**Hand-over after the visit to the university's teaching workshop**

They want a wheeled research robot with several tiers that carries a traveller's cabin case and follows the person walking ahead. Students will build it, program it and show it at open days, so they need five a year. The workshop has a lathe, a mill, printers and benches, and can buy in other work.

**Load and duty**
- One packed cabin case, 10 kg, 450 x 308 x 214 mm plus 74 mm of castors on one short end. It must go on and off without tools.
- 1.1 m/s, for three hours on a charge, indoors and dry.
- Ramps of 1:12 and door sills of 10 mm.

**Size**
- Without the case, no more than 600 mm long or wide.
- With the case aboard, it turns on the spot inside an 800 mm circle.
- No more than 25 kg without the case, so that two students can lift it.
- Keyboard surface 600 to 800 mm above the floor.

**Equipment they already own**
- Depth camera, 560 g, 284 mm wide, 1/4-20 tripod thread. It must look forward from at least 650 mm up.
- 9 inch screen on its own tilting stand, with two M4 threads 68 mm apart.
- Mini computer, 115 x 111 x 48 mm.
- Wireless keyboard and mouse.
- Camera, screen and computer run on 12 V and draw 48 W together.

**Safety**
- Nothing above 60 V DC.
- A red stop button halts it within 1 m from full speed. The computer must stay on, and releasing the button must not start the robot.

**Teaching**
- Students must be able to take the drive down to its last bearing and rebuild it.
- The tiers that carry the case and the keyboard are to be white.

**Price**
- Parts and bought-in work below 2,000 euros a robot, not counting the equipment they own.

# The design

## What a loaded run asks of the drive

I plan for 22 kg of robot and 10 kg of case, 32 kg in all. On a 1:12 ramp the slope takes 26 N, accelerating at 0.5 m/s² takes 16 N and rolling about 6 N. That is 48 N, or 48 x 0.077 / 2 = 1.85 N·m at each of two 154 mm wheels.

A 10 mm sill is harder. Its edge lies 38 mm ahead of the axle, so with all the weight on two wheels each needs 157 N x 0.038 m = 6 N·m for a moment.

## The case sets the tiers

Stood on its castors, the case is 524 mm tall and would push the keyboard above 800 mm. I lay it on its long narrow side, where it needs about 318 mm with its feet and ribs. The bay is 358 mm high.

The case slides in diagonally between four posts. The lane is 251 mm wide and the case 218 mm over its ribs. Friction alone would let a nod send the case off, so a 90 mm post stands on the deck at each end of it as a stop. The one at its castor end is held by a hand screw from below and comes off for loading.

Counting from the floor, the deck tops are at 93, 230, 325 and 688 mm:
- wheels, battery and motor drivers
- computer and power units
- the case
- keyboard, screen and camera

The heavy battery stays low, and the camera looks out from 735 mm.

## Choices weighed

| Question | Taken | Rejected, and why |
|---|---|---|
| Steering | two driven wheels on the deck's diameter | steered axle: cannot turn on the spot |
| Drive | motor inside each wheel, no gearing | geared motor and chain: more parts, and 5 N·m is there without them |
| Motor | bought windings and magnets in our own hub | sealed wheel motor: cheaper, but students cannot rebuild it |
| Casters | rear unsprung, front sprung | both unsprung: a 10 mm sill under the front one lifts the tyres 5.5 mm |
| Decks | aluminium | steel at the same thicknesses: 25 kg for the decks alone |
| Enclosure | none | shell: cost and mass, and it hides what is taught |

The price aim settles the last row. It also limits the suspension to one strut and the posts to two lengths.

## A wheel that comes apart

The motor is rated at 5 N·m, with 12 N·m peak, against 1.85 on the ramp and 6 on the sill. At 840 degrees a second the tyre runs at 1.1 m/s.

The stator sits on a fixed axle. The magnets turn round it in an aluminium rim closed by two screwed covers, each with a 6003 bearing. The bearings stand either side of the tyre's middle and share its load, about 80 N each.

The air gap is only 0.5 mm, so the cover spigots and bearing seats are turned in one chucking. I estimate 0.2 mm of eccentricity at worst.

Each axle is clamped at one end. At the clamp's edge, 33 mm from the tyre's middle, 157 N bends the bored and flatted 16 mm stub to about 17 MPa. A threefold notch effect at the flat's end makes that about 50 MPa. C45 yields at about 300, so bumps may multiply the load nearly six times.

A flat on the stub holds the torque. With 4 kN on it and 5.3 mm to its edge, it resists 21 N·m against the motor's 12. The clamp bears on the 4 mm base deck. If only a strip as wide as the 60 mm seat worked, it would see 157 x 75 / 160 = 74 MPa, against a yield of about 240.

## A front caster that gives

At the foot of a 1:12 ramp the front wheel touches 177 mm ahead of the axles, so it must rise 15 mm. Its 16 mm rod slides in a linear ball bearing and has 19 mm of rise and 5 mm of droop.

The spring is 2 mm wire with seven working coils, about 2.9 N/mm. It gives 45 N on the level and 88 N at the ramp's foot. The strut's tube also serves as the fourth lower post.

## Posts that miss each other

Posts of 134 and 90 mm make every storey; the case bay is 90 + 134 + 134. Middle posts stand on the diagonals, between those below and above, so each has its own screw through the deck. The price is that the decks carry the load in bending.

The case slides over two of these screws, so they are countersunk.

## Stopping, with the computer alive

A 36 V, 10 Ah pack stays under 60 V even when full. It feeds two branches: one through a contactor to the motors, the other to the converters.

Either of two stop buttons drops a latch. That opens the contactor and cuts the drivers' gate supply, and contacts then load each motor with three 2.2 ohm resistors. Only a fresh command from the operator sets the latch again.

The button on the switch panel is only 201 mm above the floor. The second one, in the same loop, therefore stands at the right edge of the top deck, about 700 mm up and within reach of whoever walks alongside.

Stopping in 1 m needs at least 1.1² / 2 = 0.6 m/s². That is about where the loaded robot starts to nod on to the front buffer. The nod brings the centre of mass, estimated at 350 mm, some 38 mm nearer the front wheel's contact, so tipping would need about 9.81 x (177 - 38) / 350 = 3.9 m/s².

## How the pieces are made

At five a year nothing pays for a mould.

| Pieces | Material | Process and what it asks |
|---|---|---|
| Base and electronics decks, axle seats, caster spacer | aluminium 6061-T6 | laser cut; base threads tapped in a jig |
| Luggage and top decks | aluminium 5052-H32 | laser cut, white powder coat |
| Posts, sleeves | stainless steel 303 | posts turned from bar and tapped at both ends; sleeves cut from tube |
| Axles | steel C45 | turned, milled; seats ground, with run-out grooves |
| Rims, covers, stator carriers | aluminium 6061-T6 | turned; fits that must agree cut in one chucking |
| Axle saddles | aluminium 6061-T6 | bore reamed in the full bar, then milled open |
| Strut tube | aluminium 6061-T6 | turned |
| Strut rod | hardened shaft steel | ground stock, tapped in its soft core |
| Strut spring | spring steel | coiled |
| Driver channels and covers | aluminium 5052-H32 | laser cut, bent, anodised |
| Battery blocks, switch panel, camera cradle | PETG | printed without supports |
| Hall board insulator | PA12 | sintered, for the coils' heat |
| Circuit boards | FR4 | etched and soldered |

Motor parts, tyres, casters, bearings, battery, converters, contactor and stop buttons are bought.

## Leads, assembly and service

Motor leads leave through the hollow axles and rise through bushed 22 mm holes in the base deck. Bushed holes in the electronics deck pass the leads between the two lower tiers; those for the screen, camera and upper stop button climb beside the case, through plain holes in the white decks. These still need bushes, lest chafed leads bridge the stop button.

1. Build each wheel. The rotor is let down over the stator on a guide bar screwed into the axle's end, because the magnets pull hard.
2. Clamp the wheels under the base deck, then fit casters, drivers and battery.
3. Wire the electronics deck on the bench and set it on the lower posts.
4. Add the luggage bay, the top deck with its stop button and the rest of the customer's equipment; the computer is already on the electronics deck. The stop at the case's castor end goes on last, once the case is in.

A wheel comes off with four bolts and its cable.

## Check against the brief

- **10 kg case:** met, and it slides on and off by hand once the stop at its castor end is unscrewed, also by hand. A 200 mm strip of luggage deck alone would sag under 1 mm.
- **1.1 m/s:** met, at 840 degrees a second.
- **Following a person:** not shown; camera and computer are aboard, but the students' program has to be written and tested.
- **Three hours:** not shown. 360 Wh / 110 W = 3.3 h before brakes and range sensors, but 2.9 h once a tenth of the pack is lost to age, so a larger pack must be worked out; the mean draw is an estimate, to be tested. Aged, this pack allows only 324 / 3 = 108 W for three hours, so the larger one must also cover what the brakes and sensors draw.
- **Ramp and sill:** torque suffices; grip and ride to be tested.
- **Under 600 mm:** 500 wide and 511 long over the lower stop button as drawn; to be checked again with brakes and bumper.
- **800 mm turning circle:** met, about 630 with the case's castors.
- **25 kg:** estimated at 23 with leads, 1 above my plan, which adds 3% to the loads above. That leaves 2 for the brakes, bumper and sensors; to be weighed with them, and the decks lightened if it is over.
- **Keyboard surface:** met, 688 mm.
- **Camera height:** met, 735 mm.
- **Customer's equipment:** met; all of it has its mounting or place, and the 12 V converter gives 96 W.
- **Below 60 V:** met; ten full cells give 42 V, and the drivers trip at 46 V.
- **Stop within 1 m:** on the level estimated at 0.7 m loaded, to be tested; missed on a 1:12 ramp, where it slows to a creep but does not halt. Each wheel needs a brake that springs shut when the stop loop cuts its power, sized to halt the loaded robot within 1 m down that ramp without tipping it, and tested there. It will take mass, money and running time, and more room than the 6 mm between hub and clamp.
- **Computer stays on, no restart on release:** provided by the two branches and the latch; to be tested.
- **Drive rebuildable:** met; a bearing once pressed out of its cover is replaced.
- **White tiers:** met.
- **2,000 euros:** not costed; the whole parts list has yet to be priced. Flat decks, two post lengths, one strut and no shell serve it; brakes, bumper and sensors count against it.

Weak spots:
- In a hard stop or down a ramp the loaded robot nods about 6 degrees (19 mm over 177). I must work out a firmer spring that still leaves the tyres their grip.
- Without power it creeps on a slope, so it is parked on the level until it has those brakes.

- There is no bumper; somebody walks with it. It needs a padded bumper switch in the stop loop, and range sensors that halt it before it touches anyone; their reach follows from the longest stop, loaded and down the ramp.
- Changing the battery takes a hex key: one of its stops comes off and the pack slides out sideways.
- The keyboard and mouse are held only by friction, and one corner of the keyboard overhangs its deck. A nod could send them off, so they need a tray with a raised rim, not yet in the model.
- The staggered posts let the top deck sway; how much is to be tested.

I have yet to draw the brakes and the bumper with sensors into the model that follows. I won't release it until both are in and the open points above are closed.

design.py (build123d, millimetres) builds the pieces and their assembly, and ends with product, the parts list, where each made piece names the folder of its shop programs. Its other words: bodies: what moves as one, the first standing still; joins: how the copies of a body hold; joints: a tree, each at 0 in the pose drawn; holds_by: the pair that keeps a setting, or hand, or load; stops: copies that meet at the end of a range; rolls: how it runs on the floor; springs: their two ends; cables: drawn only; order: each copy with the way it comes from, and how far; show: about six seconds of the product at work; along: threaded on before the wire is fixed; carries: the load of its use; yearly: how many are made in a year; spec: the ratings, loads, sizes and flows of such a product; drives: what moves each axis; tools: tool points with their payload; tolerances: datums, sizes and fits that matter, by piece. Part 1 of 3:

FILE: design.py
"""Four-deck luggage-carrying robot on two hub-motor wheels. x runs along the axles, y forward, z up."""
from math import cos, radians, sin, tan

from build123d import *

# ---------------------------------------------------------------- decks and posts
DECK_D = 500  # all cut edges are deburred by hand
BASE_T, ELECTRONICS_T, WHITE_T = 4, 3, 5
POST_D, LONG_POST, SHORT_POST, POST_CHAMFER = 12, 134, 90, 0.5
POST_THREAD, POST_DRILLED, STUD_L = 15, 19, 25  # M6 in both ends; a stud run right in still leaves 10 for the next post
SLEEVE_L, SLEEVE_BORE = 64, 7
WASHER, SMALL_WASHER = (6.4, 12, 1.6), (4.3, 9, 0.8)  # ISO 7089 M6 and M4
BASE_Z = 93  # this and the next three are the decks' upper faces
ELECTRONICS_Z = BASE_Z + LONG_POST + ELECTRONICS_T
LUGGAGE_Z = ELECTRONICS_Z + SHORT_POST + WHITE_T
TOP_Z = LUGGAGE_Z + SHORT_POST + 2 * LONG_POST + WHITE_T
POST_R, WHEEL_POST_X, REAR_POST_Y = 197, 170, -175
LOWER_POSTS = [(WHEEL_POST_X, 0), (-WHEEL_POST_X, 0), (0, -POST_R)]
STRUT_AT = (0, POST_R)  # the front caster's strut is the fourth lower post
MIDDLE_POSTS = [(POST_R * cos(radians(a)), POST_R * sin(radians(a))) for a in (45, 135, 225, 315)]
SIDE_POSTS, LANE_POSTS = MIDDLE_POSTS[::2], MIDDLE_POSTS[1::2]
LANE_COUNTERSINK_D = 13.6  # ISO 10642 M6: the two screws that the suitcase slides over lie flush
UPPER_POSTS = [(POST_R, 0), (-POST_R, 0), (0, POST_R), (0, REAR_POST_Y)]
NOTCH_X, NOTCH_L, NOTCH_R, NOTCH_TIP_R = 180, 180, 4, 12
CABLE_HOLE_D = 22
BASE_CABLE_HOLES = [(118, 34), (-118, -34)]
ELECTRONICS_CABLE_HOLES = [(150, 30), (-135, -65), (20, -66)]
WHITE_CABLE_HOLE = (168, 58)
CLEARANCE = {3: 3.4, 4: 4.5, 5: 5.5, 6: 6.6}  # ISO 273 medium
PITCH = {3: 0.5, 4: 0.7, 5: 0.8, 6: 1, 10: 1.5}  # ISO metric coarse
DRILL_POINT = 140

# ---------------------------------------------------------------- hub wheel; z runs outward from the tyre's middle
TYRE_D, TYRE_W, TYRE_SHOULDER_R, SIPES, SIPE_W, TREAD_DEPTH = 154, 44.5, 67, 30, 1.2, 1.2
TREAD_GROOVE_Z = 3
WHEEL_X, AXLE_Z = 213, TYRE_D / 2
RIM_D, RIM_END, RING_D, RING_Z = 128, 22, 124, 17
BEAD_D, BEAD_FROM, BEAD_TO = 125, -6, 8  # the tyre's bead lies in this groove
TYRE_STRETCH = 3  # its bore is moulded so much smaller than the rim, and is drawn unstretched
RIM_BORE, RIM_SHOULDER, LIP_BORE = 111, 9, 102
RECESS_D, COVER_T = 120, 3
COVER_SCREWS, OUTER_PCD, INNER_PCD, COVER_THREAD, COVER_DRILLED = 6, 111, 120, 6, 7.5
COVER_SCREW_PHASE, COUNTERSINK_D = 48, 6.8
SPIGOT_PLAY, FLANGE_GAP, LEAD_IN = 0.05, 0.2, 0.5
DOME_FOOT_D, DOME_D, DOME_Z, DOME_HOLE_D = 100, 86, 30, 19
BEARING_BORE, BEARING_D, BEARING_W, INNER_RING_D = 17, 35, 10, 22.8  # 6003-2RS with C3 clearance
JOURNAL_D, BEARING_SEAT = BEARING_BORE - 0.015, BEARING_D - 0.02  # the standing inner rings slide on, the turning outer rings are pressed in (N7)
INNER_BEARING_Z, OUTER_BEARING_Z, RING_RELIEF, END_FLOAT = -25, 16, 1, 0.5  # the inner bearing locates the wheel, the outer one floats
BOSS_D, HUB_END, HUB_BORE, INNER_COVER_D, SPIGOT_L = 44, -27, 29, 131, 3
RIB_W, POCKET_CORNER_R = 3, 3.5
OUTER_POCKET = (BOSS_D / 2, 41, OUTER_BEARING_Z + BEARING_W + RING_RELIEF)  # radii and floor
INNER_POCKET = (BOSS_D / 2 + 1, 52.5, -23)  # radii and floor
INNER_RIB_Z = -21.5
MANDREL_THREAD, MANDREL_DRILLED = 10, 13  # M6 in the axle's end for the 17 mm guide bar on which the rotor is let down over the stator
STUB_D, STUB_END, STUB_TO, FLAT = 16, -75, -29, 6  # FLAT is measured from the axis
COLLAR_D, COLLAR_TO, CARRIER_BORE, PRESS = 22, -3, 20, 0.04
RELIEF_W, RELIEF_DEPTH = 1, 0.2  # run-out of the grinding wheel at each shoulder
CLIP_GROOVE_D, CLIP_GROOVE_W, CLIP_T = 16.2, 1.1, 1  # DIN 471 for a 17 shaft
CARRIER_GROOVE_D, CARRIER_GROOVE_W, CARRIER_CLIP_T = 19, 1.3, 1.2  # DIN 471 for a 20 shaft
CABLE_BORE, CABLE_BORE_TO, CABLE_EXIT_L, CABLE_EXIT_W, CABLE_EXIT_Z, CABLE_EXIT_FLOOR = 8, -4, 10, 7, -9, 1
MOTOR_CABLE_D, GROMMET_L, GROMMET_LIP, LINER_T = 6, 8, 2, 0.5
KEY_W, KEY_L, KEY_Z, KEY_SEAT, KEY_TOP = 6, 12, 4.5, 6.5, 12.8  # DIN 6885 A 6 x 6 x 12
STATOR_D, STATOR_BORE, YOKE_D, STACK_FROM, STACK_TO = 100, 58, 68, -12, 8
TEETH, TOOTH_W, TOOTH_TIP, SLOT_MOUTH = 27, 4.4, 2.5, 2
COIL_FROM, COIL_TO, COIL_W, COIL_END = 35, 45, 7.6, 4
MAGNETS, MAGNET_T, MAGNET_L, AIR_GAP = 30, 2.5, 22, 0.5
CARRIER_FLANGE_D, CARRIER_FLANGE_T, CARRIER_ROOM_D, CARRIER_HUB_D, CARRIER_HUB_TO, CUP_CHAMFER = 62, 2, 52, 31, 12, 1.5
WINDOWS, WINDOW_R, WINDOW_W, WINDOW_ARC = 3, 20.5, 9, 60
HALL_INNER_R, HALL_OUTER_R, HALL_ARC, HALL_T = 37, 50, 104, 1
HALL_SEAT, HALL_SENSOR_R, HALL_SENSOR_STEP = 4.5, 47.5, 3 * 360 / TEETH  # 120 electrical degrees apart
HALL_LIFT, INSULATOR_FLOOR, WIRE_ROOM_W, WIRE_ROOM_R = 2, 0.8, 19, 43  # the board stands off the coils, and its wires enter from under it
PEG_D, PEG_L, PEG_R = 2, 3, 43.5
HALL_Z = STACK_FROM - COIL_END - HALL_LIFT - HALL_T

# ---------------------------------------------------------------- axle clamps and casters
CLAMP_L, CLAMP_W, SADDLE_DEPTH, SADDLE_CHAMFER = 42, 60, 14, 0.5
CLAMP_GAP = 0.2  # closes at about 4 kN on the flat, before the seat can yield
SEAT_T = BASE_Z - BASE_T - AXLE_Z - FLAT
CLAMP_X = NOTCH_X - CLAMP_L / 2
CLAMP_BOLTS = [(x, y) for x in (-10, 10) for y in (-22, 22)]
HEAD_ROOM_D, PLATE_CORNER_R = 12, 4
CASTER_PLATE, CASTER_PLATE_T, CASTER_HOLE_PITCH = 60, 2.5, 44
CASTER_HOLES = [(x * CASTER_HOLE_PITCH / 2, y * CASTER_HOLE_PITCH / 2) for x in (-1, 1) for y in (-1, 1)]
CASTER_WHEEL_D, CASTER_WHEEL_W, CASTER_TRAIL, CASTER_AXLE_D, FORK_W, FORK_T, RACE_D = 60, 26, 22, 8, 34, 2.5, 46
CASTER_H, CASTER_Y = 83, -POST_R
CASTER_SPACER_T = BASE_Z - BASE_T - CASTER_H

# It presses on the floor with 45 N, which keeps the robot on its rear caster up to 0.6 m/s2 of braking. At the foot of a 1:12 ramp
# it has risen 15 mm and presses with 88 N, which leaves the tyres 60 N empty and 160 N loaded. Loaded, it settles on its buffer in a hard stop or down a ramp.
FRONT_WHEEL_D, FRONT_WHEEL_W, FRONT_TRAIL, FRONT_H, FRONT_FORK_W, FRONT_FORK_T, FRONT_AXLE_D, FRONT_RACE_D = 50, 20, 20, 65, 27, 2, 6, 40
STEM_D, STEM_L, STEM_THREAD, STEM_DRILLED = 10, 15, 17, 22  # M10 stem
GUIDE_BORE, GUIDE_D, GUIDE_L, GUIDE_PLAY = 16, 28, 70, 0.04  # LM16LUU linear ball bearing
BUFFER_D, BUFFER_T, ROD_HOLE_D, ROD_FLATS, ROD_FLATS_L = 30, 5, 18, 14, 8
STRUT_DROOP, STRUT_RISE = 5, BASE_Z - BASE_T - FRONT_H - BUFFER_T  # it droops where the floor falls away
ROD_L = BASE_Z + GUIDE_L + STRUT_DROOP - FRONT_H
STOP_WASHER = (6.6, 22, 2)  # ISO 7094 M6
SPRING_WIRE, SPRING_D, SPRING_COILS, SPRING_FREE, SPRING_FITTED = 2, 22, 7, 59.5, 44  # 2.9 N/mm
STRUT_D, STRUT_FLANGE_D, STRUT_FLANGE_T, STRUT_PCD, SPRING_ROOM_D, GUIDE_FLOAT = 34, 56, 4, 46, 24, 0.3
SPRING_Z = FRONT_H + ROD_L + STOP_WASHER[2]
SPRING_ROOM_L = SPRING_Z + SPRING_FITTED - BASE_Z
STRUT_SCREWS = [(STRUT_PCD / 2 * cos(radians(a)), STRUT_PCD / 2 * sin(radians(a))) for a in (45, 135, 225, 315)]

# ---------------------------------------------------------------- battery
BATTERY_L, BATTERY_W, BATTERY_H, BATTERY_Y, WRAP_T, WRAP_R = 194, 72, 112, -125, 1, 6
SERIES, PARALLEL, CELL_PITCH, CELL_ROW, CELL_D, CELL_L, FIRST_ROW_Z = 10, 4, 18.8, 20.2, 18.4, 65, 15
END_SHEET_T, HOLDER_T, NICKEL_W, NICKEL_T, PROTECTION_PARTS_H = 1.5, 8, 8, 0.2, 7
BLOCK_L, BLOCK_W, BLOCK_H, BLOCK_T, BLOCK_X, BLOCK_PLAY = 30, 20, 20, 4, 64, 0.3
BLOCK_HOLES, BLOCK_SETTING = [(-8, -13), (8, -13)], 2  # slots let each block be set to the pack
LINE_FUSE, LINE_FUSE_Z, LINE_FUSE_Y = (12, 14, 30), 62, 8  # the two holders taped to the pack's far end
BLOCKS = [Location((x * (BATTERY_L / 2 + BLOCK_PLAY), BATTERY_Y), 90 * x) for x in (-1, 1)] + [
    Location((x, BATTERY_Y + y * (BATTERY_W / 2 + BLOCK_PLAY)), 90 + 90 * y) for x in (-BLOCK_X, BLOCK_X) for y in (-1, 1)]

# ---------------------------------------------------------------- wheel driver; z runs from its back plate inward, y down
DRIVER_L, DRIVER_H, DRIVER_X, DRIVER_Y = 148, 98, 56, -44
CHANNEL_T, COVER_SHEET_T, BEND_R, EAR_L, EAR_FROM = 2, 1, 2, 11, 8
BOARD_L, BOARD_W, BOARD_T, BOARD_CORNER_R, BOARD_HOLE_D, BOARD_X = 140, 86, 1.6, 3, 3.2, 3
BOARD_HOLES = [(BOARD_X + x, y) for x in (-60, 64) for y in (-37, 37)]
STANDOFF_D, STANDOFF_L, SPACER_L = 4.2, 6, 20
COVER_Z = STANDOFF_L + BOARD_T + SPACER_L
DRIVER_W = 29
EAR_HOLES = [(x * (DRIVER_L + EAR_L) / 2, (EAR_FROM + DRIVER_W) / 2) for x in (-1, 1)]
DRIVER_COVER_H, DRIVER_COVER_LEG = DRIVER_H - 2 * CHANNEL_T - 1, 25
VENTS, VENT_PITCH, VENT_L, VENT_W = 9, 11, 56, 4
PAD_L, PAD_W, PAD_T, PAD_X, PAD_Y = 60, 24, 4.5, 18, -19  # thermal pad, squeezed behind the bridge
TERMINAL_PITCH, SUPPLY_Y, PHASE_Y, HALL_Y, CAN_Y, WIRE_Z = 5.08, -25, -10, 9, 24, 12  # terminals and sockets at the board's open end
TERMINAL_X, ACCESS_W = BOARD_X + BOARD_L / 2 - 5.8, 5

# ---------------------------------------------------------------- switch panel, meter and the units on the electronics deck
PANEL_W, PANEL_H, PANEL_T, PANEL_R, PANEL_Y, PANEL_FLANGE, PANEL_FLANGE_T = 80, 44, 5, 14, -240, 30, 8  # thick enough for a slap on the stop button
PANEL_SCREWS = [(-31, 7), (31, 7)]
BUTTON_X, BUTTON_Z, POWER_THREAD, STOP_THREAD, SWITCH_PLAY, SWITCH_NUT_T = 20, -26, 19, 16, 0.4, 3  # 19 and 16 mm panel switches
INSERT_D, INSERT_L = 4, 6
TOP_STOP_AT = (222, 45)  # the second stop button, at the top deck's edge
METER, METER_AT, TAPE_T = (58, 13, 23), (46, -201), 3
# place on the deck, and the unit's own M3 holes
COMPUTER, COMPUTER_AT, COMPUTER_HOLES = (115, 111, 48), Location((-20, 55)), [(-47, 0), (47, 0)]
CONVERTER, CONVERTER_AT, CONVERTER_HOLES = (40, 60), Location((-110, -180), 10), [(x, y) for x in (-16, 16) for y in (-26, 26)]
LOGIC_CONVERTER, LOGIC_CONVERTER_AT, LOGIC_CONVERTER_HOLES = (46, 32, 18), Location((70, 160)), [(-28, 0), (28, 0)]
CONTROLLER, CONTROLLER_AT, CONTROLLER_HOLES = (62, 38), Location((172, -84), 43), [(x, y) for x in (-27, 27) for y in (-15, 15)]
CONTACTOR, CONTACTOR_AT, CONTACTOR_HOLES = (32, 30, 32), Location((92, -108), 40), [(-22, 0), (22, 0)]
FUSE_HOLDER, FUSE_HOLDER_AT, FUSE_HOLDER_HOLES = (24, 14, 16), Location((46, -148), 36), [(-17, 0), (17, 0)]
LOGIC_FUSE_AT = Location((-188, -62), 108)
BUS_BLOCK, BUS_BLOCK_AT, BUS_BLOCK_HOLES = (64, 24, 14), Location((-35, -88)), [(-37, 0), (37, 0)]
TAPPED_UNITS = [(COMPUTER_AT, COMPUTER_HOLES), (CONVERTER_AT, CONVERTER_HOLES), (CONTROLLER_AT, CONTROLLER_HOLES)]  # brass inserts or pillars
EARED_UNITS = [(LOGIC_CONVERTER_AT, LOGIC_CONVERTER_HOLES), (CONTACTOR_AT, CONTACTOR_HOLES), (FUSE_HOLDER_AT, FUSE_HOLDER_HOLES), (LOGIC_FUSE_AT, FUSE_HOLDER_HOLES),
               (BUS_BLOCK_AT, BUS_BLOCK_HOLES)]
STOP_BOARD, STOP_BOARD_AT, STOP_BOARD_HOLES = (84, 56), Location((88, -36)), [(x, y) for x in (-37, 37) for y in (-23, 23)]
STOP_BOARD_LIFT = 5
STOP_SOCKETS = {"loop": (-37, -2), "contactor": (-8, -23), "controller": (37, 0), "right": (20, 23), "left": (-18, 23)}  # their middles
UNIT_THREAD, UNIT_EAR_T, PILLAR_H, MODULE_T = 6, 3.5, 6, 1.6

# ---------------------------------------------------------------- equipment on the white decks
HUB, HUB_AT = (95, 37, 21), Location((13, -215), -3)
PHONE, PHONE_AT = (72, 150, 7), Location((-82, -82), 47)
KEYBOARD_L, KEYBOARD_W, KEYBOARD_FRONT, KEYBOARD_BACK, KEYBOARD_AT = 374, 106, 12, 17, Location((-51, -144), -6)
KEY_PITCH, KEY_ROW, KEY_H, KEYBOARD_SEAM_Z = 18.6, 16, 3.5, 3
MOUSE_AT, MOUSE_SEAM_Z = Location((184, -60), 4), 10
MOUSE_ROWS = [(0, 23, 44, 0), (7, 25, 48, 0), (15, 26, 47, -1), (23, 22, 38, -4), (30, 15, 25, -8), (33, 6, 11, -10)]  # height, half width, half length, shift
ADAPTER, ADAPTER_AT = (62, 30, 15), Location((-22, -18), -6)
MONITOR_W, MONITOR_H, MONITOR_T, SCREEN_W, SCREEN_H, SCREEN_Z, SCREEN_PLAY = 208, 156, 14, 182, 126, 19, 1
MONITOR_AT, MONITOR_LIFT, MONITOR_TILT = Location((-5, 5), 8), 36, 38
HINGE_BACK, HINGE_UP, KNUCKLE_D, KNUCKLE_W, HINGE_PIN_D = 34, 55, 16, 14, 5
HINGE_Y = HINGE_BACK * cos(radians(MONITOR_TILT)) + HINGE_UP * sin(radians(MONITOR_TILT))
HINGE_Z = MONITOR_LIFT + HINGE_UP * cos(radians(MONITOR_TILT)) - HINGE_BACK * sin(radians(MONITOR_TILT))
STAND_HEEL_Y, STAND_TOE, STAND_T = 105, (68, 6), 9
STAND_HOLES = [(x, 55) for x in (-34, 34)]  # M4 brass inserts
CAMERA_BACK_Y, CAMERA_DEPTH, CAMERA_BACK_W, CAMERA_FRONT_W, CAMERA_H, CAMERA_NECK, CAMERA_BASE = 157, 60, 238, 284, 35, 22, (84, 68, 15)
TRIPOD_Y, TRIPOD_D, TRIPOD_L, TRIPOD_HOLE_D = 170, 6.35, 22.2, 7  # 1/4-20 UNC tripod thread
CRADLE_T, CRADLE_BAR, CRADLE_PAD_W, CRADLE_FRONT_Y, PEG_HOLE_D = 8, (126, 142), 90, 222, 12.6
PROP_X, PROP_W, PROP_T, PROP_H = 87, 50, 5, 54

# ---------------------------------------------------------------- the suitcase that it carries; y runs from its wheels to its handle
CASE_W, CASE_L, CASE_H, CASE_R, CASE_WALL, CASE_AT = 214, 450, 308, 24, 2, Location((170, -138), 47)
CASE_FOOT_H, CASE_FEET = 8, [(x, y) for x in (-60, 60) for y in (70, 390)]
ZIP_FROM, ZIP_TO, PIPING_W, CASE_HINGE_L, CASE_HINGE_Z = -3, 39, 3, 30, -2
CASE_TOP_RIBS = (-72, -50, -28, 58, 78)
CASE_RIBS, CASE_RIB_PITCH, CASE_RIB_H, CASE_RIB_W = 8, 20.5, 2, 5
HOUSING_W, HOUSING_H, HOUSING_R, HOUSING_DEPTH = 62, 76, 50, 13
SPINNER_X, SPINNER_Z, SPINNER_OUT, SPINNER_TRAIL, SPINNER_D, SPINNER_W, SPINNER_TRACK = 80, 124, 46, 13, 56, 11, 34
SPINNERS = [(-1, 1, 0), (1, 1, -6), (1, -1, 5), (-1, -1, -62)]  # side, level and swivel angle
CASE_STOP_SPOTS = [(-15, -11), (-15, CASE_L + 9.5)]  # a short post beyond each end, clear of its ribs, zip and castors

ON_FLOOR = (Align.CENTER, Align.CENTER, Align.MIN)
HANGING = (Align.CENTER, Align.CENTER, Align.MAX)


def spots(place, points):
    """Where a unit's own points lie on its deck."""
    return [tuple((place * Pos(*p)).position)[:2] for p in points]


BOTH_SIDES = [Location((0, 0), 0), Location((0, 0), 180)]
CLAMP_HOLES = [p for side in BOTH_SIDES for p in spots(side * Pos(CLAMP_X, 0), CLAMP_BOLTS)]
DRIVER_HOLES = [p for side in BOTH_SIDES for p in spots(side * Pos(DRIVER_X, DRIVER_Y), EAR_HOLES)]
BASE_TAPPED = {  # thread size: places
    4: spots(Pos(0, CASTER_Y), CASTER_HOLES) + spots(Pos(*STRUT_AT), STRUT_SCREWS) + DRIVER_HOLES,
    3: [p for block in BLOCKS for p in spots(block, BLOCK_HOLES)],
}
UNIT_HOLES, UNIT_EAR_HOLES = ([p for place, holes in units for p in spots(place, holes)] for units in (TAPPED_UNITS, EARED_UNITS))
PANEL_HOLES = spots(Pos(0, PANEL_Y), PANEL_SCREWS)
CASE_STOPS = spots(CASE_AT, CASE_STOP_SPOTS)
DECK_HOLES = {  # diameter: places
    "base": {CLEARANCE[6]: LOWER_POSTS + CLAMP_HOLES, ROD_HOLE_D: [STRUT_AT], CABLE_HOLE_D: BASE_CABLE_HOLES},
    "electronics": {CLEARANCE[3]: UNIT_HOLES + UNIT_EAR_HOLES + PANEL_HOLES, STANDOFF_D: spots(STOP_BOARD_AT, STOP_BOARD_HOLES),
                    CLEARANCE[6]: [*LOWER_POSTS, STRUT_AT, *MIDDLE_POSTS], CABLE_HOLE_D: ELECTRONICS_CABLE_HOLES},
    "luggage": {CLEARANCE[6]: MIDDLE_POSTS + UPPER_POSTS + CASE_STOPS, CABLE_HOLE_D: [WHITE_CABLE_HOLE]},
    "top": {CLEARANCE[4]: spots(MONITOR_AT, STAND_HOLES), CLEARANCE[6]: MIDDLE_POSTS + UPPER_POSTS, TRIPOD_HOLE_D: [(0, TRIPOD_Y)], CABLE_HOLE_D: [WHITE_CABLE_HOLE],
            STOP_THREAD + SWITCH_PLAY: [TOP_STOP_AT]},
}


# ================================================================ sketches and tools that several pieces share
def section(*points, plane=Plane.XZ):
    """A closed outline; for a round piece its points are radius and height."""
    with BuildSketch(plane) as outline:
        Polygon(*points, align=None)
    return outline.sketch


def tapped_hole(size, threaded, drilled):
    """A blind tapped hole with its mouth at the origin, going down."""
    core = (size - PITCH[size]) / 2
    tip = drilled + core / tan(radians(DRILL_POINT / 2))
    with BuildPart() as hole:
        revolve(section((0, 0), (size / 2, 0), (size / 2, -threaded), (core, -threaded), (core, -drilled), (0, -tip)), Axis.Z)
    return hole.part


def rib_pocket(inner, outer):
    """One of the six pockets between a cover's ribs, lying about the x axis."""
    with BuildSketch() as pocket:
        Circle(outer)
        Circle(inner, mode=Mode.SUBTRACT)
        half = radians(180 / COVER_SCREWS)
        apex = RIB_W / 2 / sin(half)
        Polygon((apex, 0), (apex + outer, -outer * tan(half)), (apex + outer, outer * tan(half)), align=None, mode=Mode.INTERSECT)
        fillet(pocket.vertices().filter_by(lambda v: abs(v.Y) > 1), POCKET_CORNER_R)
    return pocket.sketch


def make_ring(bore, outside, width):
    with BuildPart() as ring:
        Cylinder(outside / 2, width, align=ON_FLOOR)
        Hole(bore / 2)
    return ring.part


def make_block(size, corner=0, edge=0):
    """A plain case or pad that stands on z = 0."""
    with BuildPart() as block:
        Box(*size, align=ON_FLOOR)
        if corner:
            fillet(block.edges().filter_by(Axis.Z), corner)
        if edge:
            fillet(block.edges().group_by(Axis.Z)[-1], edge)
    return block.part


# ================================================================ decks, posts and clamps
def make_deck(holes, thickness):
    with BuildPart() as deck:
        with BuildSketch():
            Circle(DECK_D / 2)
            for d, places in holes.items():
                with Locations(*places):
                    Circle(d / 2, mode=Mode.SUBTRACT)
        extrude(amount=thickness)
    return deck.part


def make_base_deck():
    with BuildPart() as deck:
        with BuildSketch() as outline:
            Circle(DECK_D / 2)
            with PolarLocations(NOTCH_X, 2):
                Rectangle(DECK_D, NOTCH_L, align=(Align.MIN, Align.CENTER), mode=Mode.SUBTRACT)
            fillet(outline.vertices().filter_by(lambda v: abs(v.X) > NOTCH_X + 1), NOTCH_TIP_R)
            fillet(outline.vertices().filter_by(lambda v: abs(abs(v.X) - NOTCH_X) < 0.1), NOTCH_R)
            for d, places in [*DECK_HOLES["base"].items(), *BASE_TAPPED.items()]:
                with Locations(*places):
                    Circle(d / 2, mode=Mode.SUBTRACT)
        extrude(amount=BASE_T)
    return deck.part


def make_electronics_deck():
    return make_deck(DECK_HOLES["electronics"], ELECTRONICS_T)


def make_luggage_deck():
    with BuildPart() as deck:
        add(make_deck(DECK_HOLES["luggage"], WHITE_T))
        with Locations(*[(*p, WHITE_T) for p in LANE_POSTS]):
            CounterSinkHole(CLEARANCE[6] / 2, LANE_COUNTERSINK_D / 2, WHITE_T, 90)
    return deck.part


def make_top_deck():
    return make_deck(DECK_HOLES["top"], WHITE_T)


def make_post(length):
    with BuildPart() as post:
        Cylinder(POST_D / 2, length, align=ON_FLOOR)
        chamfer(post.edges().filter_by(GeomType.CIRCLE), POST_CHAMFER)
        with Locations(Pos(0, 0, length), Rot(180, 0, 0)):
            add(tapped_hole(6, POST_THREAD, POST_DRILLED), mode=Mode.SUBTRACT)
    return post.part


def make_long_post():
    return make_post(LONG_POST)


def make_short_post():
    return make_post(SHORT_POST)


def make_post_sleeve():
    with BuildPart() as sleeve:
        Cylinder(POST_D / 2, SLEEVE_L, align=ON_FLOOR)
        chamfer(sleeve.edges().filter_by(GeomType.CIRCLE), POST_CHAMFER)
        Hole(SLEEVE_BORE / 2)
    return sleeve.part


def make_packing_plate(length, width, thickness, bolts, size, head_at):
    """A plate under the base deck, with room for the head of a post's screw."""
    with BuildPart() as plate:
        with BuildSketch():
            RectangleRounded(length, width, PLATE_CORNER_R)
            with Locations(*bolts):
                Circle(CLEARANCE[size] / 2, mode=Mode.SUBTRACT)
            with Locations(head_at):
                Circle(HEAD_ROOM_D / 2, mode=Mode.SUBTRACT)
        extrude(amount=thickness)
    return plate.part


def make_axle_seat():
    return make_packing_plate(CLAMP_L, CLAMP_W, SEAT_T, CLAMP_BOLTS, 6, (WHEEL_POST_X - CLAMP_X, 0))


def make_caster_spacer():
    return make_packing_plate(CASTER_PLATE, CASTER_PLATE, CASTER_SPACER_T, CASTER_HOLES, 5, (0, 0))


def make_axle_saddle():
    """The axle's flat stands proud of it, so that four bolts draw the flat against the seat."""
    with BuildPart() as saddle:
        with Locations((0, 0, -SADDLE_DEPTH)):
            Box(CLAMP_L, CLAMP_W, SADDLE_DEPTH + FLAT - CLAMP_GAP, align=ON_FLOOR)
        Cylinder(STUB_D / 2, CLAMP_L, rotation=(0, 90, 0), mode=Mode.SUBTRACT)
        with Locations(*[Plane((x * CLAMP_L / 2, 0, 0), z_dir=(-x, 0, 0)) for x in (-1, 1)]):
            Cone(STUB_D / 2 + SADDLE_CHAMFER, STUB_D / 2, SADDLE_CHAMFER, align=ON_FLOOR, mode=Mode.SUBTRACT)
        with Locations(*CLAMP_BOLTS):
            Hole(6 / 2)
    return saddle.part


# ================================================================ hub wheel
def make_axle():
    stub, journal, seat, c = (STUB_D - SPIGOT_PLAY) / 2, JOURNAL_D / 2, (CARRIER_BORE + PRESS) / 2, LEAD_IN
    collar_from, shoulder, end = INNER_BEARING_Z + BEARING_W, OUTER_BEARING_Z - END_FLOAT, OUTER_BEARING_Z + BEARING_W
    with BuildPart() as axle:
        revolve(section(
            (0, STUB_END), (stub - c, STUB_END), (stub, STUB_END + c), (stub, STUB_TO), (journal, STUB_TO + c),
            (journal, collar_from), (COLLAR_D / 2, collar_from), (COLLAR_D / 2, COLLAR_TO), (seat, COLLAR_TO),
            (seat, shoulder - c), (seat - c, shoulder), (journal, shoulder), (journal, end - c), (journal - c, end), (0, end)), Axis.Z)
        with Locations((0, 0, INNER_BEARING_Z - CLIP_GROOVE_W)):
            add(make_ring(CLIP_GROOVE_D, COLLAR_D, CLIP_GROOVE_W), mode=Mode.SUBTRACT)
        with Locations((0, 0, CARRIER_HUB_TO)):
            add(make_ring(CARRIER_GROOVE_D, COLLAR_D, CARRIER_GROOVE_W), mode=Mode.SUBTRACT)
        for z, r in ((collar_from - RELIEF_W, journal), (COLLAR_TO, seat), (shoulder, journal)):
            with Locations((0, 0, z)):
                add(make_ring(2 * (r - RELIEF_DEPTH), COLLAR_D, RELIEF_W), mode=Mode.SUBTRACT)
        # cable way: a bore along the stub, and an exit inside the motor
        tip = CABLE_BORE_TO + CABLE_BORE / 2 / tan(radians(DRILL_POINT / 2))
        revolve(section((0, STUB_END), (CABLE_BORE / 2, STUB_END), (CABLE_BORE / 2, CABLE_BORE_TO), (0, tip)), Axis.Z, mode=Mode.SUBTRACT)
        with BuildSketch(Plane.ZX.offset(CABLE_EXIT_FLOOR)):
            with Locations((CABLE_EXIT_Z, 0)):
                SlotOverall(CABLE_EXIT_L, CABLE_EXIT_W)
        extrude(amount=COLLAR_D, mode=Mode.SUBTRACT)
        with Locations((0, 0, end)):
            add(tapped_hole(6, MANDREL_THREAD, MANDREL_DRILLED), mode=Mode.SUBTRACT)
        # the flat that takes the motor's torque; its end stops against the axle seat
        with Locations((0, FLAT, STUB_END)):
            Box(STUB_D, STUB_D, NOTCH_X - WHEEL_X - STUB_END, align=(Align.CENTER, Align.MIN, Align.MIN), mode=Mode.SUBTRACT)
        with BuildSketch(Plane.ZX.offset(KEY_SEAT)):
            with Locations((KEY_Z, 0)):
                SlotOverall(KEY_L, KEY_W)
        extrude(amount=KEY_W, mode=Mode.SUBTRACT)
    return axle.part


def carrier_window():
    with BuildSketch() as window:
        SlotArc(Edge.make_circle(WINDOW_R, start_angle=-WINDOW_ARC / 2, end_angle=WINDOW_ARC / 2), WINDOW_W)
    return window.sketch


def make_stator_carrier():
    """Its seat is knurled for the stator; the leads pass over the eased edge of its cup."""
    seat, bore, hub, c = (STATOR_BORE + PRESS) / 2, CARRIER_BORE / 2, CARRIER_HUB_D / 2, LEAD_IN
    back = STACK_FROM - CARRIER_FLANGE_T
    with BuildPart() as carrier:
        revolve(section(
            (bore, COLLAR_TO + c), (bore + c, COLLAR_TO), (CARRIER_ROOM_D / 2, COLLAR_TO), (CARRIER_ROOM_D / 2, back + CUP_CHAMFER),
            (CARRIER_ROOM_D / 2 + CUP_CHAMFER, back), (CARRIER_FLANGE_D / 2, back), (CARRIER_FLANGE_D / 2, STACK_FROM), (seat, STACK_FROM), (seat, STACK_TO - c), (seat - c, STACK_TO), (hub, STACK_TO),
            (hub, CARRIER_HUB_TO), (bore, CARRIER_HUB_TO)), Axis.Z)
        with BuildSketch(Plane.XY.offset(COLLAR_TO)):
            with PolarLocations(0, WINDOWS, 180 / WINDOWS):
                add(carrier_window())
            Rectangle(KEY_TOP, KEY_W, align=(Align.MIN, Align.CENTER))
        extrude(amount=CARRIER_HUB_TO - COLLAR_TO, mode=Mode.SUBTRACT)
    return carrier.part


def make_rim():
    """Its outer land is knurled, and drives the tyre that is stretched over it."""
    outside, c, face = RIM_D / 2, LEAD_IN, RIM_END - COVER_T
    with BuildPart() as rim:
        revolve(section(
            (RIM_BORE / 2 + c, -RIM_END), (outside, -RIM_END), (outside, BEAD_FROM), (BEAD_D / 2, BEAD_FROM), (BEAD_D / 2, BEAD_TO), (outside, BEAD_TO),
            (outside, RING_Z - c), (outside - c, RING_Z), (RING_D / 2, RING_Z), (RING_D / 2, RIM_END), (RECESS_D / 2, RIM_END), (RECESS_D / 2, face),
            (LIP_BORE / 2 + c, face), (LIP_BORE / 2, face - c), (LIP_BORE / 2, RIM_SHOULDER), (RIM_BORE / 2, RIM_SHOULDER), (RIM_BORE / 2, -RIM_END + c)), Axis.Z)
        hole = tapped_hole(3, COVER_THREAD, COVER_DRILLED)
        for plane, circle in ((Pos(0, 0, face), OUTER_PCD), (Pos(0, 0, -RIM_END) * Rot(180, 0, 0), INNER_PCD)):
            with Locations(plane), PolarLocations(circle / 2, COVER_SCREWS):
                add(hole, mode=Mode.SUBTRACT)
    return rim.part


def make_outer_cover():
    spigot, flange, face, c = (LIP_BORE - SPIGOT_PLAY) / 2, RECESS_D / 2 - FLANGE_GAP, RIM_END - COVER_T, LEAD_IN
    inner, outer, floor = OUTER_POCKET
    with BuildPart() as cover:
        revolve(section(
            (DOME_HOLE_D / 2, floor), (HUB_BORE / 2, floor), (HUB_BORE / 2, floor - RING_RELIEF), (BEARING_SEAT / 2, floor - RING_RELIEF),
            (BEARING_SEAT / 2, OUTER_BEARING_Z + c), (BEARING_SEAT / 2 + c, OUTER_BEARING_Z), (spigot - c, OUTER_BEARING_Z),
            (spigot, OUTER_BEARING_Z + c), (spigot, face), (flange, face), (flange, RIM_END), (DOME_FOOT_D / 2, RIM_END), (DOME_D / 2, DOME_Z),
            (DOME_HOLE_D / 2, DOME_Z)), Axis.Z)
        with BuildSketch(Plane.XY.offset(OUTER_BEARING_Z)):
            with PolarLocations(0, COVER_SCREWS):
                add(rib_pocket(inner, outer))
        extrude(amount=floor - OUTER_BEARING_Z, mode=Mode.SUBTRACT)
        with Locations((0, 0, RIM_END)), PolarLocations(OUTER_PCD / 2, COVER_SCREWS):
            CounterSinkHole(CLEARANCE[3] / 2, COUNTERSINK_D / 2, COVER_T, 90)
    return cover.part


def make_inner_cover():
    spigot, back, spigot_to, c = (RIM_BORE - SPIGOT_PLAY) / 2, -RIM_END - COVER_T, -RIM_END + SPIGOT_L, LEAD_IN
    boss_to = INNER_BEARING_Z + BEARING_W
    inner, outer, floor = INNER_POCKET
    with BuildPart() as cover:
        revolve(section(
            (HUB_BORE / 2, HUB_END), (BOSS_D / 2, HUB_END), (BOSS_D / 2 + back - HUB_END, back), (INNER_COVER_D / 2, back), (INNER_COVER_D / 2, -RIM_END),
            (spigot, -RIM_END), (spigot, spigot_to - c), (spigot - c, spigot_to), (BOSS_D / 2, spigot_to), (BOSS_D / 2, boss_to), (BEARING_SEAT / 2 + c, boss_to),
            (BEARING_SEAT / 2, boss_to - c), (BEARING_SEAT / 2, INNER_BEARING_Z), (HUB_BORE / 2, INNER_BEARING_Z)), Axis.Z)
        # room for the Hall board, and six pockets between low ribs
        with Locations((0, 0, INNER_RIB_Z)):
            add(make_ring(2 * inner, 2 * outer, spigot_to - INNER_RIB_Z), mode=Mode.SUBTRACT)
        with BuildSketch(Plane.XY.offset(floor)):
            with PolarLocations(0, COVER_SCREWS):
                add(rib_pocket(inner, outer))
        extrude(amount=INNER_RIB_Z - floor, mode=Mode.SUBTRACT)
        with Locations(Pos(0, 0, back) * Rot(180, 0, 0)), PolarLocations(INNER_PCD / 2, COVER_SCREWS):
            CounterSinkHole(CLEARANCE[3] / 2, COUNTERSINK_D / 2, COVER_T, 90)
    return cover.part


def make_hall_board():
    with BuildPart() as board:
        revolve(section((HALL_INNER_R, 0), (HALL_OUTER_R, 0), (HALL_OUTER_R, HALL_T), (HALL_INNER_R, HALL_T), plane=Plane.XZ.rotated((0, 0, 90 - HALL_ARC / 2))), Axis.Z, HALL_ARC)
    return board.part


def make_hall_insulator():
    """Lies between the coil ends, at z = 0, and the Hall board; two pegs stand between the coils."""
    with BuildPart() as insulator:
        revolve(section((HALL_INNER_R, 0), (COIL_TO, 0), (COIL_TO, -HALL_LIFT), (HALL_INNER_R, -HALL_LIFT), plane=Plane.XZ.rotated((0, 0, 90 - HALL_ARC / 2))), Axis.Z, HALL_ARC)
        with Locations((0, 0, -INSULATOR_FLOOR)):
            Box(WIRE_ROOM_W, WIRE_ROOM_R, HALL_LIFT, align=(Align.CENTER, Align.MIN, Align.MAX), mode=Mode.SUBTRACT)
        with PolarLocations(PEG_R, 2, 90 - HALL_SENSOR_STEP, 2 * HALL_SENSOR_STEP, endpoint=True):
            Cylinder(PEG_D / 2, PEG_L, align=ON_FLOOR)
    return insulator.part


def make_stator_core():
    with BuildPart() as core:
        with BuildSketch(Plane.XY.offset(STACK_FROM)):
            Circle(STATOR_D / 2)
            Circle(STATOR_D / 2 - TOOTH_TIP, mode=Mode.SUBTRACT)
            with PolarLocations(STATOR_D / 2, TEETH, 90):
                Rectangle(4 * TOOTH_TIP, SLOT_MOUTH, mode=Mode.SUBTRACT)
            with PolarLocations(0, TEETH, 90 + 180 / TEETH):
                Rectangle(STATOR_D / 2 - TOOTH_TIP / 2, TOOTH_W, align=(Align.MIN, Align.CENTER))
            Circle(YOKE_D / 2)
            Circle(STATOR_BORE / 2, mode=Mode.SUBTRACT)
        extrude(amount=STACK_TO - STACK_FROM)
        # seats for the Hall sensors in three slot mouths
        with Locations((0, 0, STACK_FROM)), PolarLocations(HALL_SENSOR_R + 1, 3, 90 - HALL_SENSOR_STEP, 3 * HALL_SENSOR_STEP):
            Box(HALL_SEAT, HALL_SEAT, HALL_SEAT, align=ON_FLOOR, mode=Mode.SUBTRACT)
    return core.part


def make_stator_winding():
    """A coil on each tooth, and the ring of jumpers that links them in three phases."""
    stack = STACK_TO - STACK_FROM
    with BuildPart() as coil:
        with BuildSketch(Plane.YZ.offset(COIL_FROM)), Locations((0, STACK_FROM + stack / 2)):
            RectangleRounded(COIL_W, stack + 2 * COIL_END, 3)
            Rectangle(TOOTH_W, stack, mode=Mode.SUBTRACT)
        extrude(amount=COIL_TO - COIL_FROM)
    with BuildPart() as winding:
        with Locations((0, 0, STACK_FROM - COIL_END + 1)):
            add(make_ring(YOKE_D - 2, 2 * COIL_FROM + 1, 2))
        with PolarLocations(0, TEETH, 90 + 180 / TEETH):
            add(coil.part)
    return winding.part


def make_magnet_ring():
    """A steel flux ring lined with magnets of alternating poles."""
    inside = STATOR_D / 2 + AIR_GAP
    with BuildPart() as ring:
        with BuildSketch(Plane.XY.offset(RIM_SHOULDER - MAGNET_L)):
            Circle((RIM_BORE - SPIGOT_PLAY) / 2)
            Circle(inside, mode=Mode.SUBTRACT)
            with PolarLocations(inside, MAGNETS):
                Rectangle(2 * MAGNET_T, 0.6, mode=Mode.SUBTRACT)
        extrude(amount=MAGNET_L)
        # lead-in for the stator
        with Locations((0, 0, RIM_SHOULDER - MAGNET_L)):
            Cone(inside + LEAD_IN, inside, LEAD_IN, align=ON_FLOOR, mode=Mode.SUBTRACT)
    return ring.part


def make_tyre():
    seat, bead, lip = ((d - TYRE_STRETCH) / 2 for d in (RIM_D, BEAD_D, RING_D))
    side, crown = TYRE_W / 2, TYRE_D / 2
    with BuildPart() as tyre:
        with BuildLine() as outline:
            Spline((TYRE_SHOULDER_R, 0, -side), (crown - 3.5, 0, -0.68 * side), (crown, 0, 0), (crown - 3.5, 0, 0.68 * side), (TYRE_SHOULDER_R, 0, side), tangents=[(1, 0, -0.1), (-1, 0, -0.1)], tangent_scalars=[0.7, 0.7])
            Polyline(*[(r, 0, z) for r, z in [
                (TYRE_SHOULDER_R, side), (lip, RIM_END - LEAD_IN), (lip, RING_Z), (seat, RING_Z), (seat, BEAD_TO), (bead, BEAD_TO), (bead, BEAD_FROM),
                (seat, BEAD_FROM), (seat, -RIM_END), (INNER_COVER_D / 2 + 0.5, -RIM_END), (TYRE_SHOULDER_R, -side)]])
        revolve(Face(outline.wire()), Axis.Z)
        # a groove runs round on each side of the crown, and sipes slant from the middle toward each shoulder
        with Locations(*[(0, 0, way * TREAD_GROOVE_Z - SIPE_W / 2) for way in (-1, 1)]):
            add(make_ring(TYRE_D - 2 * TREAD_DEPTH, TYRE_D + 2, SIPE_W), mode=Mode.SUBTRACT)
        for way in (-1, 1):
            sipe = Pos(crown - 1.6, 0, way * 9.5) * Rot(0, -way * 17, 0) * Rot(way * 42, 0, 0)
            with PolarLocations(0, SIPES, way * 3), Locations(sipe):
                Box(2 * TREAD_DEPTH + 1, SIPE_W, 24, mode=Mode.SUBTRACT)
    return tyre.part


def make_key():
    with BuildPart() as key:
        with BuildSketch(Plane.ZX):
            SlotOverall(KEY_L, KEY_W)
        extrude(amount=KEY_W)
    return key.part


def make_axle_grommet():
    """Grips and seals the motor's cable where it leaves the axle."""
    r = CABLE_BORE / 2 + 0.2
    with BuildPart() as grommet:
        revolve(section((MOTOR_CABLE_D / 2, -GROMMET_LIP), (r + 1, -GROMMET_LIP), (r + 1.5, 0), (r, 0), (r, GROMMET_L - 1), (r - 0.5, GROMMET_L), (MOTOR_CABLE_D / 2, GROMMET_L)), Axis.Z)
    return grommet.part


def make_exit_liner():
    """Keeps the motor's leads off the edges of the axle's cable exit."""
    with BuildPart() as liner:
        with BuildSketch(Plane.ZX.offset(CABLE_BORE / 2)):
            SlotOverall(CABLE_EXIT_L + 0.2, CABLE_EXIT_W + 0.2)
            SlotOverall(CABLE_EXIT_L - 2 * LINER_T, CABLE_EXIT_W - 2 * LINER_T, mode=Mode.SUBTRACT)
        extrude(amount=(COLLAR_D - CABLE_BORE) / 2 + 1)
    return liner.part


def make_circlip(groove, thickness):
    with BuildPart() as clip:
        with BuildSketch():
            with Locations((0, -0.5)):
                Circle(groove / 2 + 1.8)
            with Locations((-2.8, groove / 2 + 1.9), (2.8, groove / 2 + 1.9)):
                Circle(2.1)
                Circle(0.85, mode=Mode.SUBTRACT)
            Circle(groove / 2, mode=Mode.SUBTRACT)
            Rectangle(2, groove, align=(Align.CENTER, Align.MIN), mode=Mode.SUBTRACT)
        extrude(amount=thickness)
    return clip.part


# ================================================================ swivel caster; the origin is under the swivel, level with the wheel's lowest point
def make_caster_plate():
    with BuildPart() as plate:
        with BuildSketch(Plane.XY.offset(CASTER_H)):
            RectangleRounded(CASTER_PLATE, CASTER_PLATE, 6)
            with Locations(*CASTER_HOLES):
                Circle(CLEARANCE[5] / 2, mode=Mode.SUBTRACT)
        extrude(amount=-CASTER_PLATE_T)
        # upper ball race, and the king pin with its lower race
        revolve(section((0, CASTER_H - 1), (RACE_D / 2, CASTER_H - 1), (RACE_D / 2 - 2, CASTER_H - 9), (5, CASTER_H - 9), (5, CASTER_H - 16.2),
                        (12, CASTER_H - 16.2), (12, CASTER_H - 19), (0, CASTER_H - 19)), Axis.Z)
    return plate.part


def make_stem():
    """The front caster's upper race with its threaded stem, and the king pin with its lower race."""
    with BuildPart() as stem:
        revolve(section((0, FRONT_H + STEM_L), (STEM_D / 2 - 1, FRONT_H + STEM_L), (STEM_D / 2, FRONT_H + STEM_L - 1), (STEM_D / 2, FRONT_H), (FRONT_RACE_D / 2 - 2, FRONT_H),
                        (FRONT_RACE_D / 2, FRONT_H - 5), (5, FRONT_H - 5), (5, FRONT_H - 10.2), (10, FRONT_H - 10.2), (10, FRONT_H - 12.5), (0, FRONT_H - 12.5)), Axis.Z)
    return stem.part


def make_fork(top, under, race, trail, wheel, width, sheet, bolt):
    axle, reach = wheel / 2, race / 2 - 8
    with BuildPart() as fork:
        with BuildSketch(Plane.XZ):
            Polygon((-reach, under + 1), (3 - reach, under - 12), (trail - bolt, axle - 0.75 * bolt), (trail + bolt + 2, axle), (reach, under + 1), align=None)
            with Locations((trail, axle)):
                Circle(bolt + 2)
                Circle(bolt / 2, mode=Mode.SUBTRACT)
        extrude(amount=width / 2, both=True)
        Box(2 * top, width - 2 * sheet, 2 * top, mode=Mode.SUBTRACT)
        revolve(section((5.05, under), (race / 2, under), (race / 2, top - 2), (race / 2 - 2, top), (5.05, top)), Axis.Z)
    return fork.part


def make_caster_fork():
    return make_fork(CASTER_H - 9.1, CASTER_H - 16.1, RACE_D, CASTER_TRAIL, CASTER_WHEEL_D, FORK_W, FORK_T, CASTER_AXLE_D)


def make_front_fork():
    return make_fork(FRONT_H - 5.1, FRONT_H - 10.1, FRONT_RACE_D, FRONT_TRAIL, FRONT_WHEEL_D, FRONT_FORK_W, FRONT_FORK_T, FRONT_AXLE_D)


def make_caster_wheel(d, width, hub_length, bolt):
    with BuildPart() as wheel:
        Cylinder(d / 2, width)
        fillet(wheel.edges().filter_by(GeomType.CIRCLE), bolt - 1)
        with Locations((0, 0, width / 2 - 2), (0, 0, -width / 2 - 2)):
            add(make_ring(2 * bolt + 2, d - 2 * bolt, 4), mode=Mode.SUBTRACT)
        Cylinder(bolt, hub_length - 0.4)
        Hole(bolt / 2 + 0.05)
    return wheel.part


def make_caster_axle(d, fork_width):
    """The axle bolt with its head and lock nut."""
    across_flats, head = {6: (10, 4), 8: (13, 5.5)}[d]
    with BuildPart() as bolt:
        Cylinder(d / 2, fork_width + 2 * head + 3)
        for way in (-1, 1):
            with BuildSketch(Plane.XY.offset(way * fork_width / 2)):
                RegularPolygon(across_flats / 2, 6, major_radius=False)
            extrude(amount=way * head)
    return bolt.part


# ================================================================ the front caster's strut
def make_strut_tube():
    """Holds the linear bearing down on the base deck, seats the spring, and carries the electronics deck."""
    guide, room, body, c = GUIDE_D / 2, SPRING_ROOM_D / 2, STRUT_D / 2, LEAD_IN
    with BuildPart() as tube:
        revolve(section(
            (guide + c, 0), (STRUT_FLANGE_D / 2, 0), (STRUT_FLANGE_D / 2, STRUT_FLANGE_T), (body, STRUT_FLANGE_T), (body, LONG_POST - c), (body - c, LONG_POST), (6 / 2, LONG_POST),
            (6 / 2, SPRING_ROOM_L), (room, SPRING_ROOM_L), (room, GUIDE_L + GUIDE_FLOAT), (guide, GUIDE_L + GUIDE_FLOAT), (guide, c)), Axis.Z)
        with Locations(*STRUT_SCREWS):
            Hole(CLEARANCE[4] / 2)
    return tube.part


def make_strut_rod():
    """The caster's stem screws into its foot; a spanner holds it by the flats, which never reach the bearing's balls."""
    with BuildPart() as rod:
        Cylinder(GUIDE_BORE / 2, ROD_L, align=ON_FLOOR)
        chamfer(rod.edges().filter_by(GeomType.CIRCLE), LEAD_IN)
        with Locations(Rot(180, 0, 0)):
            add(tapped_hole(STEM_D, STEM_THREAD, STEM_DRILLED), mode=Mode.SUBTRACT)
        with Locations((0, 0, ROD_L)):
            add(tapped_hole(6, POST_THREAD, POST_DRILLED), mode=Mode.SUBTRACT)
        with PolarLocations(ROD_FLATS / 2, 2):
            Box(GUIDE_BORE, GUIDE_BORE, ROD_FLATS_L, align=(Align.MIN, Align.CENTER, Align.MIN), mode=Mode.SUBTRACT)
    return rod.part

# ================================================================ battery pack
CELL_XS = [(k - (SERIES - 1) / 2) * CELL_PITCH for k in range(SERIES)]
CELL_ZS = [FIRST_ROW_Z + k * CELL_ROW for k in range(PARALLEL)]
HOLDER_TOP = CELL_ZS[-1] + CELL_ROW / 2
SIDE_SHEET_T, FOAM_Z = (BATTERY_W - CELL_L) / 2 - WRAP_T - NICKEL_T, HOLDER_TOP + MODULE_T + PROTECTION_PARTS_H


def make_battery_wrap():
    with BuildPart() as wrap:
        with Locations((0, 0, BATTERY_H / 2)):
            Box(BATTERY_L, BATTERY_W, BATTERY_H)
            fillet(wrap.edges(), WRAP_R)
            with BuildPart(mode=Mode.SUBTRACT) as room, Locations((0, 0, BATTERY_H / 2)):
                Box(BATTERY_L - 2 * WRAP_T, BATTERY_W - 2 * WRAP_T, BATTERY_H - 2 * WRAP_T)
                fillet(room.edges(), WRAP_R - WRAP_T)
        # the sleeve leaves both ends open, where the insulating sheets show
        with BuildSketch(Plane.YZ), Locations((0, BATTERY_H / 2)):
            SlotOverall(BATTERY_H - 14, 34, rotation=90)
        extrude(amount=BATTERY_L, both=True, mode=Mode.SUBTRACT)
    return wrap.part


def make_cell():
    with BuildPart() as cell:
        Cylinder(CELL_D / 2, CELL_L - 1.2, align=ON_FLOOR)
        Cylinder(3.3, CELL_L, align=ON_FLOOR)
    return cell.part


def make_cell_holder():
    with BuildPart() as holder:
        with BuildSketch(Plane.XZ):
            with Locations((0, WRAP_T)):
                Rectangle(SERIES * CELL_PITCH + 1, HOLDER_TOP - WRAP_T, align=(Align.CENTER, Align.MIN))
            chamfer(vertices().group_by(Axis.Y)[0], 3.5)
            with Locations(*[(x, z) for x in CELL_XS for z in CELL_ZS]):
                Circle(CELL_D / 2, mode=Mode.SUBTRACT)
        extrude(amount=HOLDER_T / 2, both=True)
    return holder.part


def make_nickel_strip(groups):
    """Joins the cells of one parallel group, or of two groups in series."""
    with BuildPart() as strip:
        with BuildSketch(Plane.XZ), Locations((0, (CELL_ZS[0] + CELL_ZS[-1]) / 2)):
            with GridLocations(CELL_PITCH, 0, groups, 1):
                Rectangle(NICKEL_W, CELL_ZS[-1] - CELL_ZS[0] + NICKEL_W)
            with GridLocations(0, CELL_ROW, 1, PARALLEL):
                Rectangle((groups - 1) * CELL_PITCH + NICKEL_W, NICKEL_W)
        extrude(amount=NICKEL_T / 2, both=True)
    return strip.part


def make_protection_board():
    with BuildPart() as board:
        Box(120, 58, MODULE_T, align=ON_FLOOR)
        with Locations((-10, 0, MODULE_T)):
            Box(80, 50, PROTECTION_PARTS_H, align=ON_FLOOR)
        with Locations((50, 0, MODULE_T)):
            Box(6, 30, PROTECTION_PARTS_H, align=ON_FLOOR)
    return board.part


def make_battery_block():
    """An angle whose upright face, at y = 0, holds the pack."""
    with BuildPart() as block:
        extrude(section((0, 0), (0, BLOCK_H), (-BLOCK_T, BLOCK_H), (-BLOCK_T, BLOCK_T + 2), (-BLOCK_T - 2, BLOCK_T), (-BLOCK_W, BLOCK_T), (-BLOCK_W, 0), plane=Plane.YZ), BLOCK_L / 2, both=True)
        with BuildSketch(), Locations(*BLOCK_HOLES):
            SlotCenterToCenter(BLOCK_SETTING, CLEARANCE[3], rotation=90)
        extrude(amount=BLOCK_T, mode=Mode.SUBTRACT)
    return block.part


# ================================================================ wheel driver
def make_driver_channel():
    """Back plate, top and foot in one bent sheet, which is the heat sink too."""
    with BuildPart() as channel:
        with BuildSketch(Plane.YZ) as profile:
            Rectangle(DRIVER_H, DRIVER_W, align=(Align.CENTER, Align.MIN))
            fillet(profile.vertices().group_by(Axis.Y)[0], BEND_R + CHANNEL_T)
            with Locations((0, CHANNEL_T + DRIVER_W)):
                RectangleRounded(DRIVER_H - 2 * CHANNEL_T, 2 * DRIVER_W, BEND_R, mode=Mode.SUBTRACT)
        extrude(amount=DRIVER_L / 2, both=True)
        with BuildSketch(Plane.XZ.offset(-DRIVER_H / 2)):
            with Locations((0, EAR_FROM)):
                Rectangle(DRIVER_L + 2 * EAR_L, DRIVER_W - EAR_FROM, align=(Align.CENTER, Align.MIN))
            fillet(vertices(), BEND_R)
            with Locations(*EAR_HOLES):
                Circle(CLEARANCE[4] / 2, mode=Mode.SUBTRACT)
        extrude(amount=CHANNEL_T)
        with Locations(*BOARD_HOLES):
            Hole(STANDOFF_D / 2, CHANNEL_T)
    return channel.part


def terminal_access():
    """The slot through which a screwdriver reaches the supply and motor terminals."""
    first, last = SUPPLY_Y - TERMINAL_PITCH / 2, PHASE_Y + TERMINAL_PITCH
    with BuildSketch() as slot, Locations((TERMINAL_X, (first + last) / 2)):
        SlotCenterToCenter(last - first, ACCESS_W, rotation=90)
    return slot.sketch


def make_driver_cover():
    """Closes the channel's open side and its far end; the terminals fill the other end. z = 0 is its inner face."""
    with BuildPart() as cover:
        with BuildSketch(Plane.XZ) as profile:
            with Locations((0, COVER_SHEET_T)):
                Rectangle(DRIVER_L, DRIVER_COVER_LEG, align=(Align.CENTER, Align.MAX))
            fillet(profile.vertices().group_by(Axis.Y)[-1].sort_by(Axis.X)[0], BEND_R + COVER_SHEET_T)
            with Locations((COVER_SHEET_T - DRIVER_L / 2, 0)):
                RectangleRounded(2 * DRIVER_L, DRIVER_H, BEND_R, align=(Align.MIN, Align.MAX), mode=Mode.SUBTRACT)
        extrude(amount=DRIVER_COVER_H / 2, both=True)
        with BuildSketch():
            with Locations(*BOARD_HOLES):
                Circle(CLEARANCE[3] / 2)
            with GridLocations(VENT_PITCH, 0, VENTS, 1):
                SlotOverall(VENT_L, VENT_W, rotation=90)
            add(terminal_access())
        extrude(amount=COVER_SHEET_T, mode=Mode.SUBTRACT)
    return cover.part


def make_driver_board():
    with BuildPart() as board:
        with BuildSketch():
            with Locations((BOARD_X, 0)):
                RectangleRounded(BOARD_L, BOARD_W, BOARD_CORNER_R)
            with Locations(*BOARD_HOLES):
                Circle(BOARD_HOLE_D / 2, mode=Mode.SUBTRACT)
        extrude(amount=BOARD_T)
    return board.part


def make_hex_spacer():
    with BuildPart() as spacer:
        with BuildSketch():
            RegularPolygon(2.5, 6, major_radius=False)
        extrude(amount=SPACER_L)
        Cylinder(3 / 2, UNIT_THREAD, align=HANGING)
        with Locations((0, 0, SPACER_L)):
            Hole(3 / 2, UNIT_THREAD + 1)
    return spacer.part


# ================================================================ switch panel and the bought units of the lower decks
def make_switch_panel():
    """Hangs under the electronics deck; its face is at y = 0."""
    with BuildPart() as panel:
        with BuildSketch(Plane.XZ) as face:
            Rectangle(PANEL_W, PANEL_H, align=(Align.CENTER, Align.MAX))
            fillet(face.vertices().group_by(Axis.Y)[0], PANEL_R)
            for x, d in ((-BUTTON_X, POWER_THREAD + SWITCH_PLAY), (BUTTON_X, STOP_THREAD + SWITCH_PLAY)):
                with Locations((x, BUTTON_Z)):
                    Circle(d / 2, mode=Mode.SUBTRACT)
        extrude(amount=-PANEL_T)
        Box(PANEL_W, PANEL_FLANGE, PANEL_FLANGE_T, align=(Align.CENTER, Align.MIN, Align.MAX))
        with Locations(*PANEL_SCREWS):
            Hole(INSERT_D / 2, PANEL_FLANGE_T)
    return panel.part
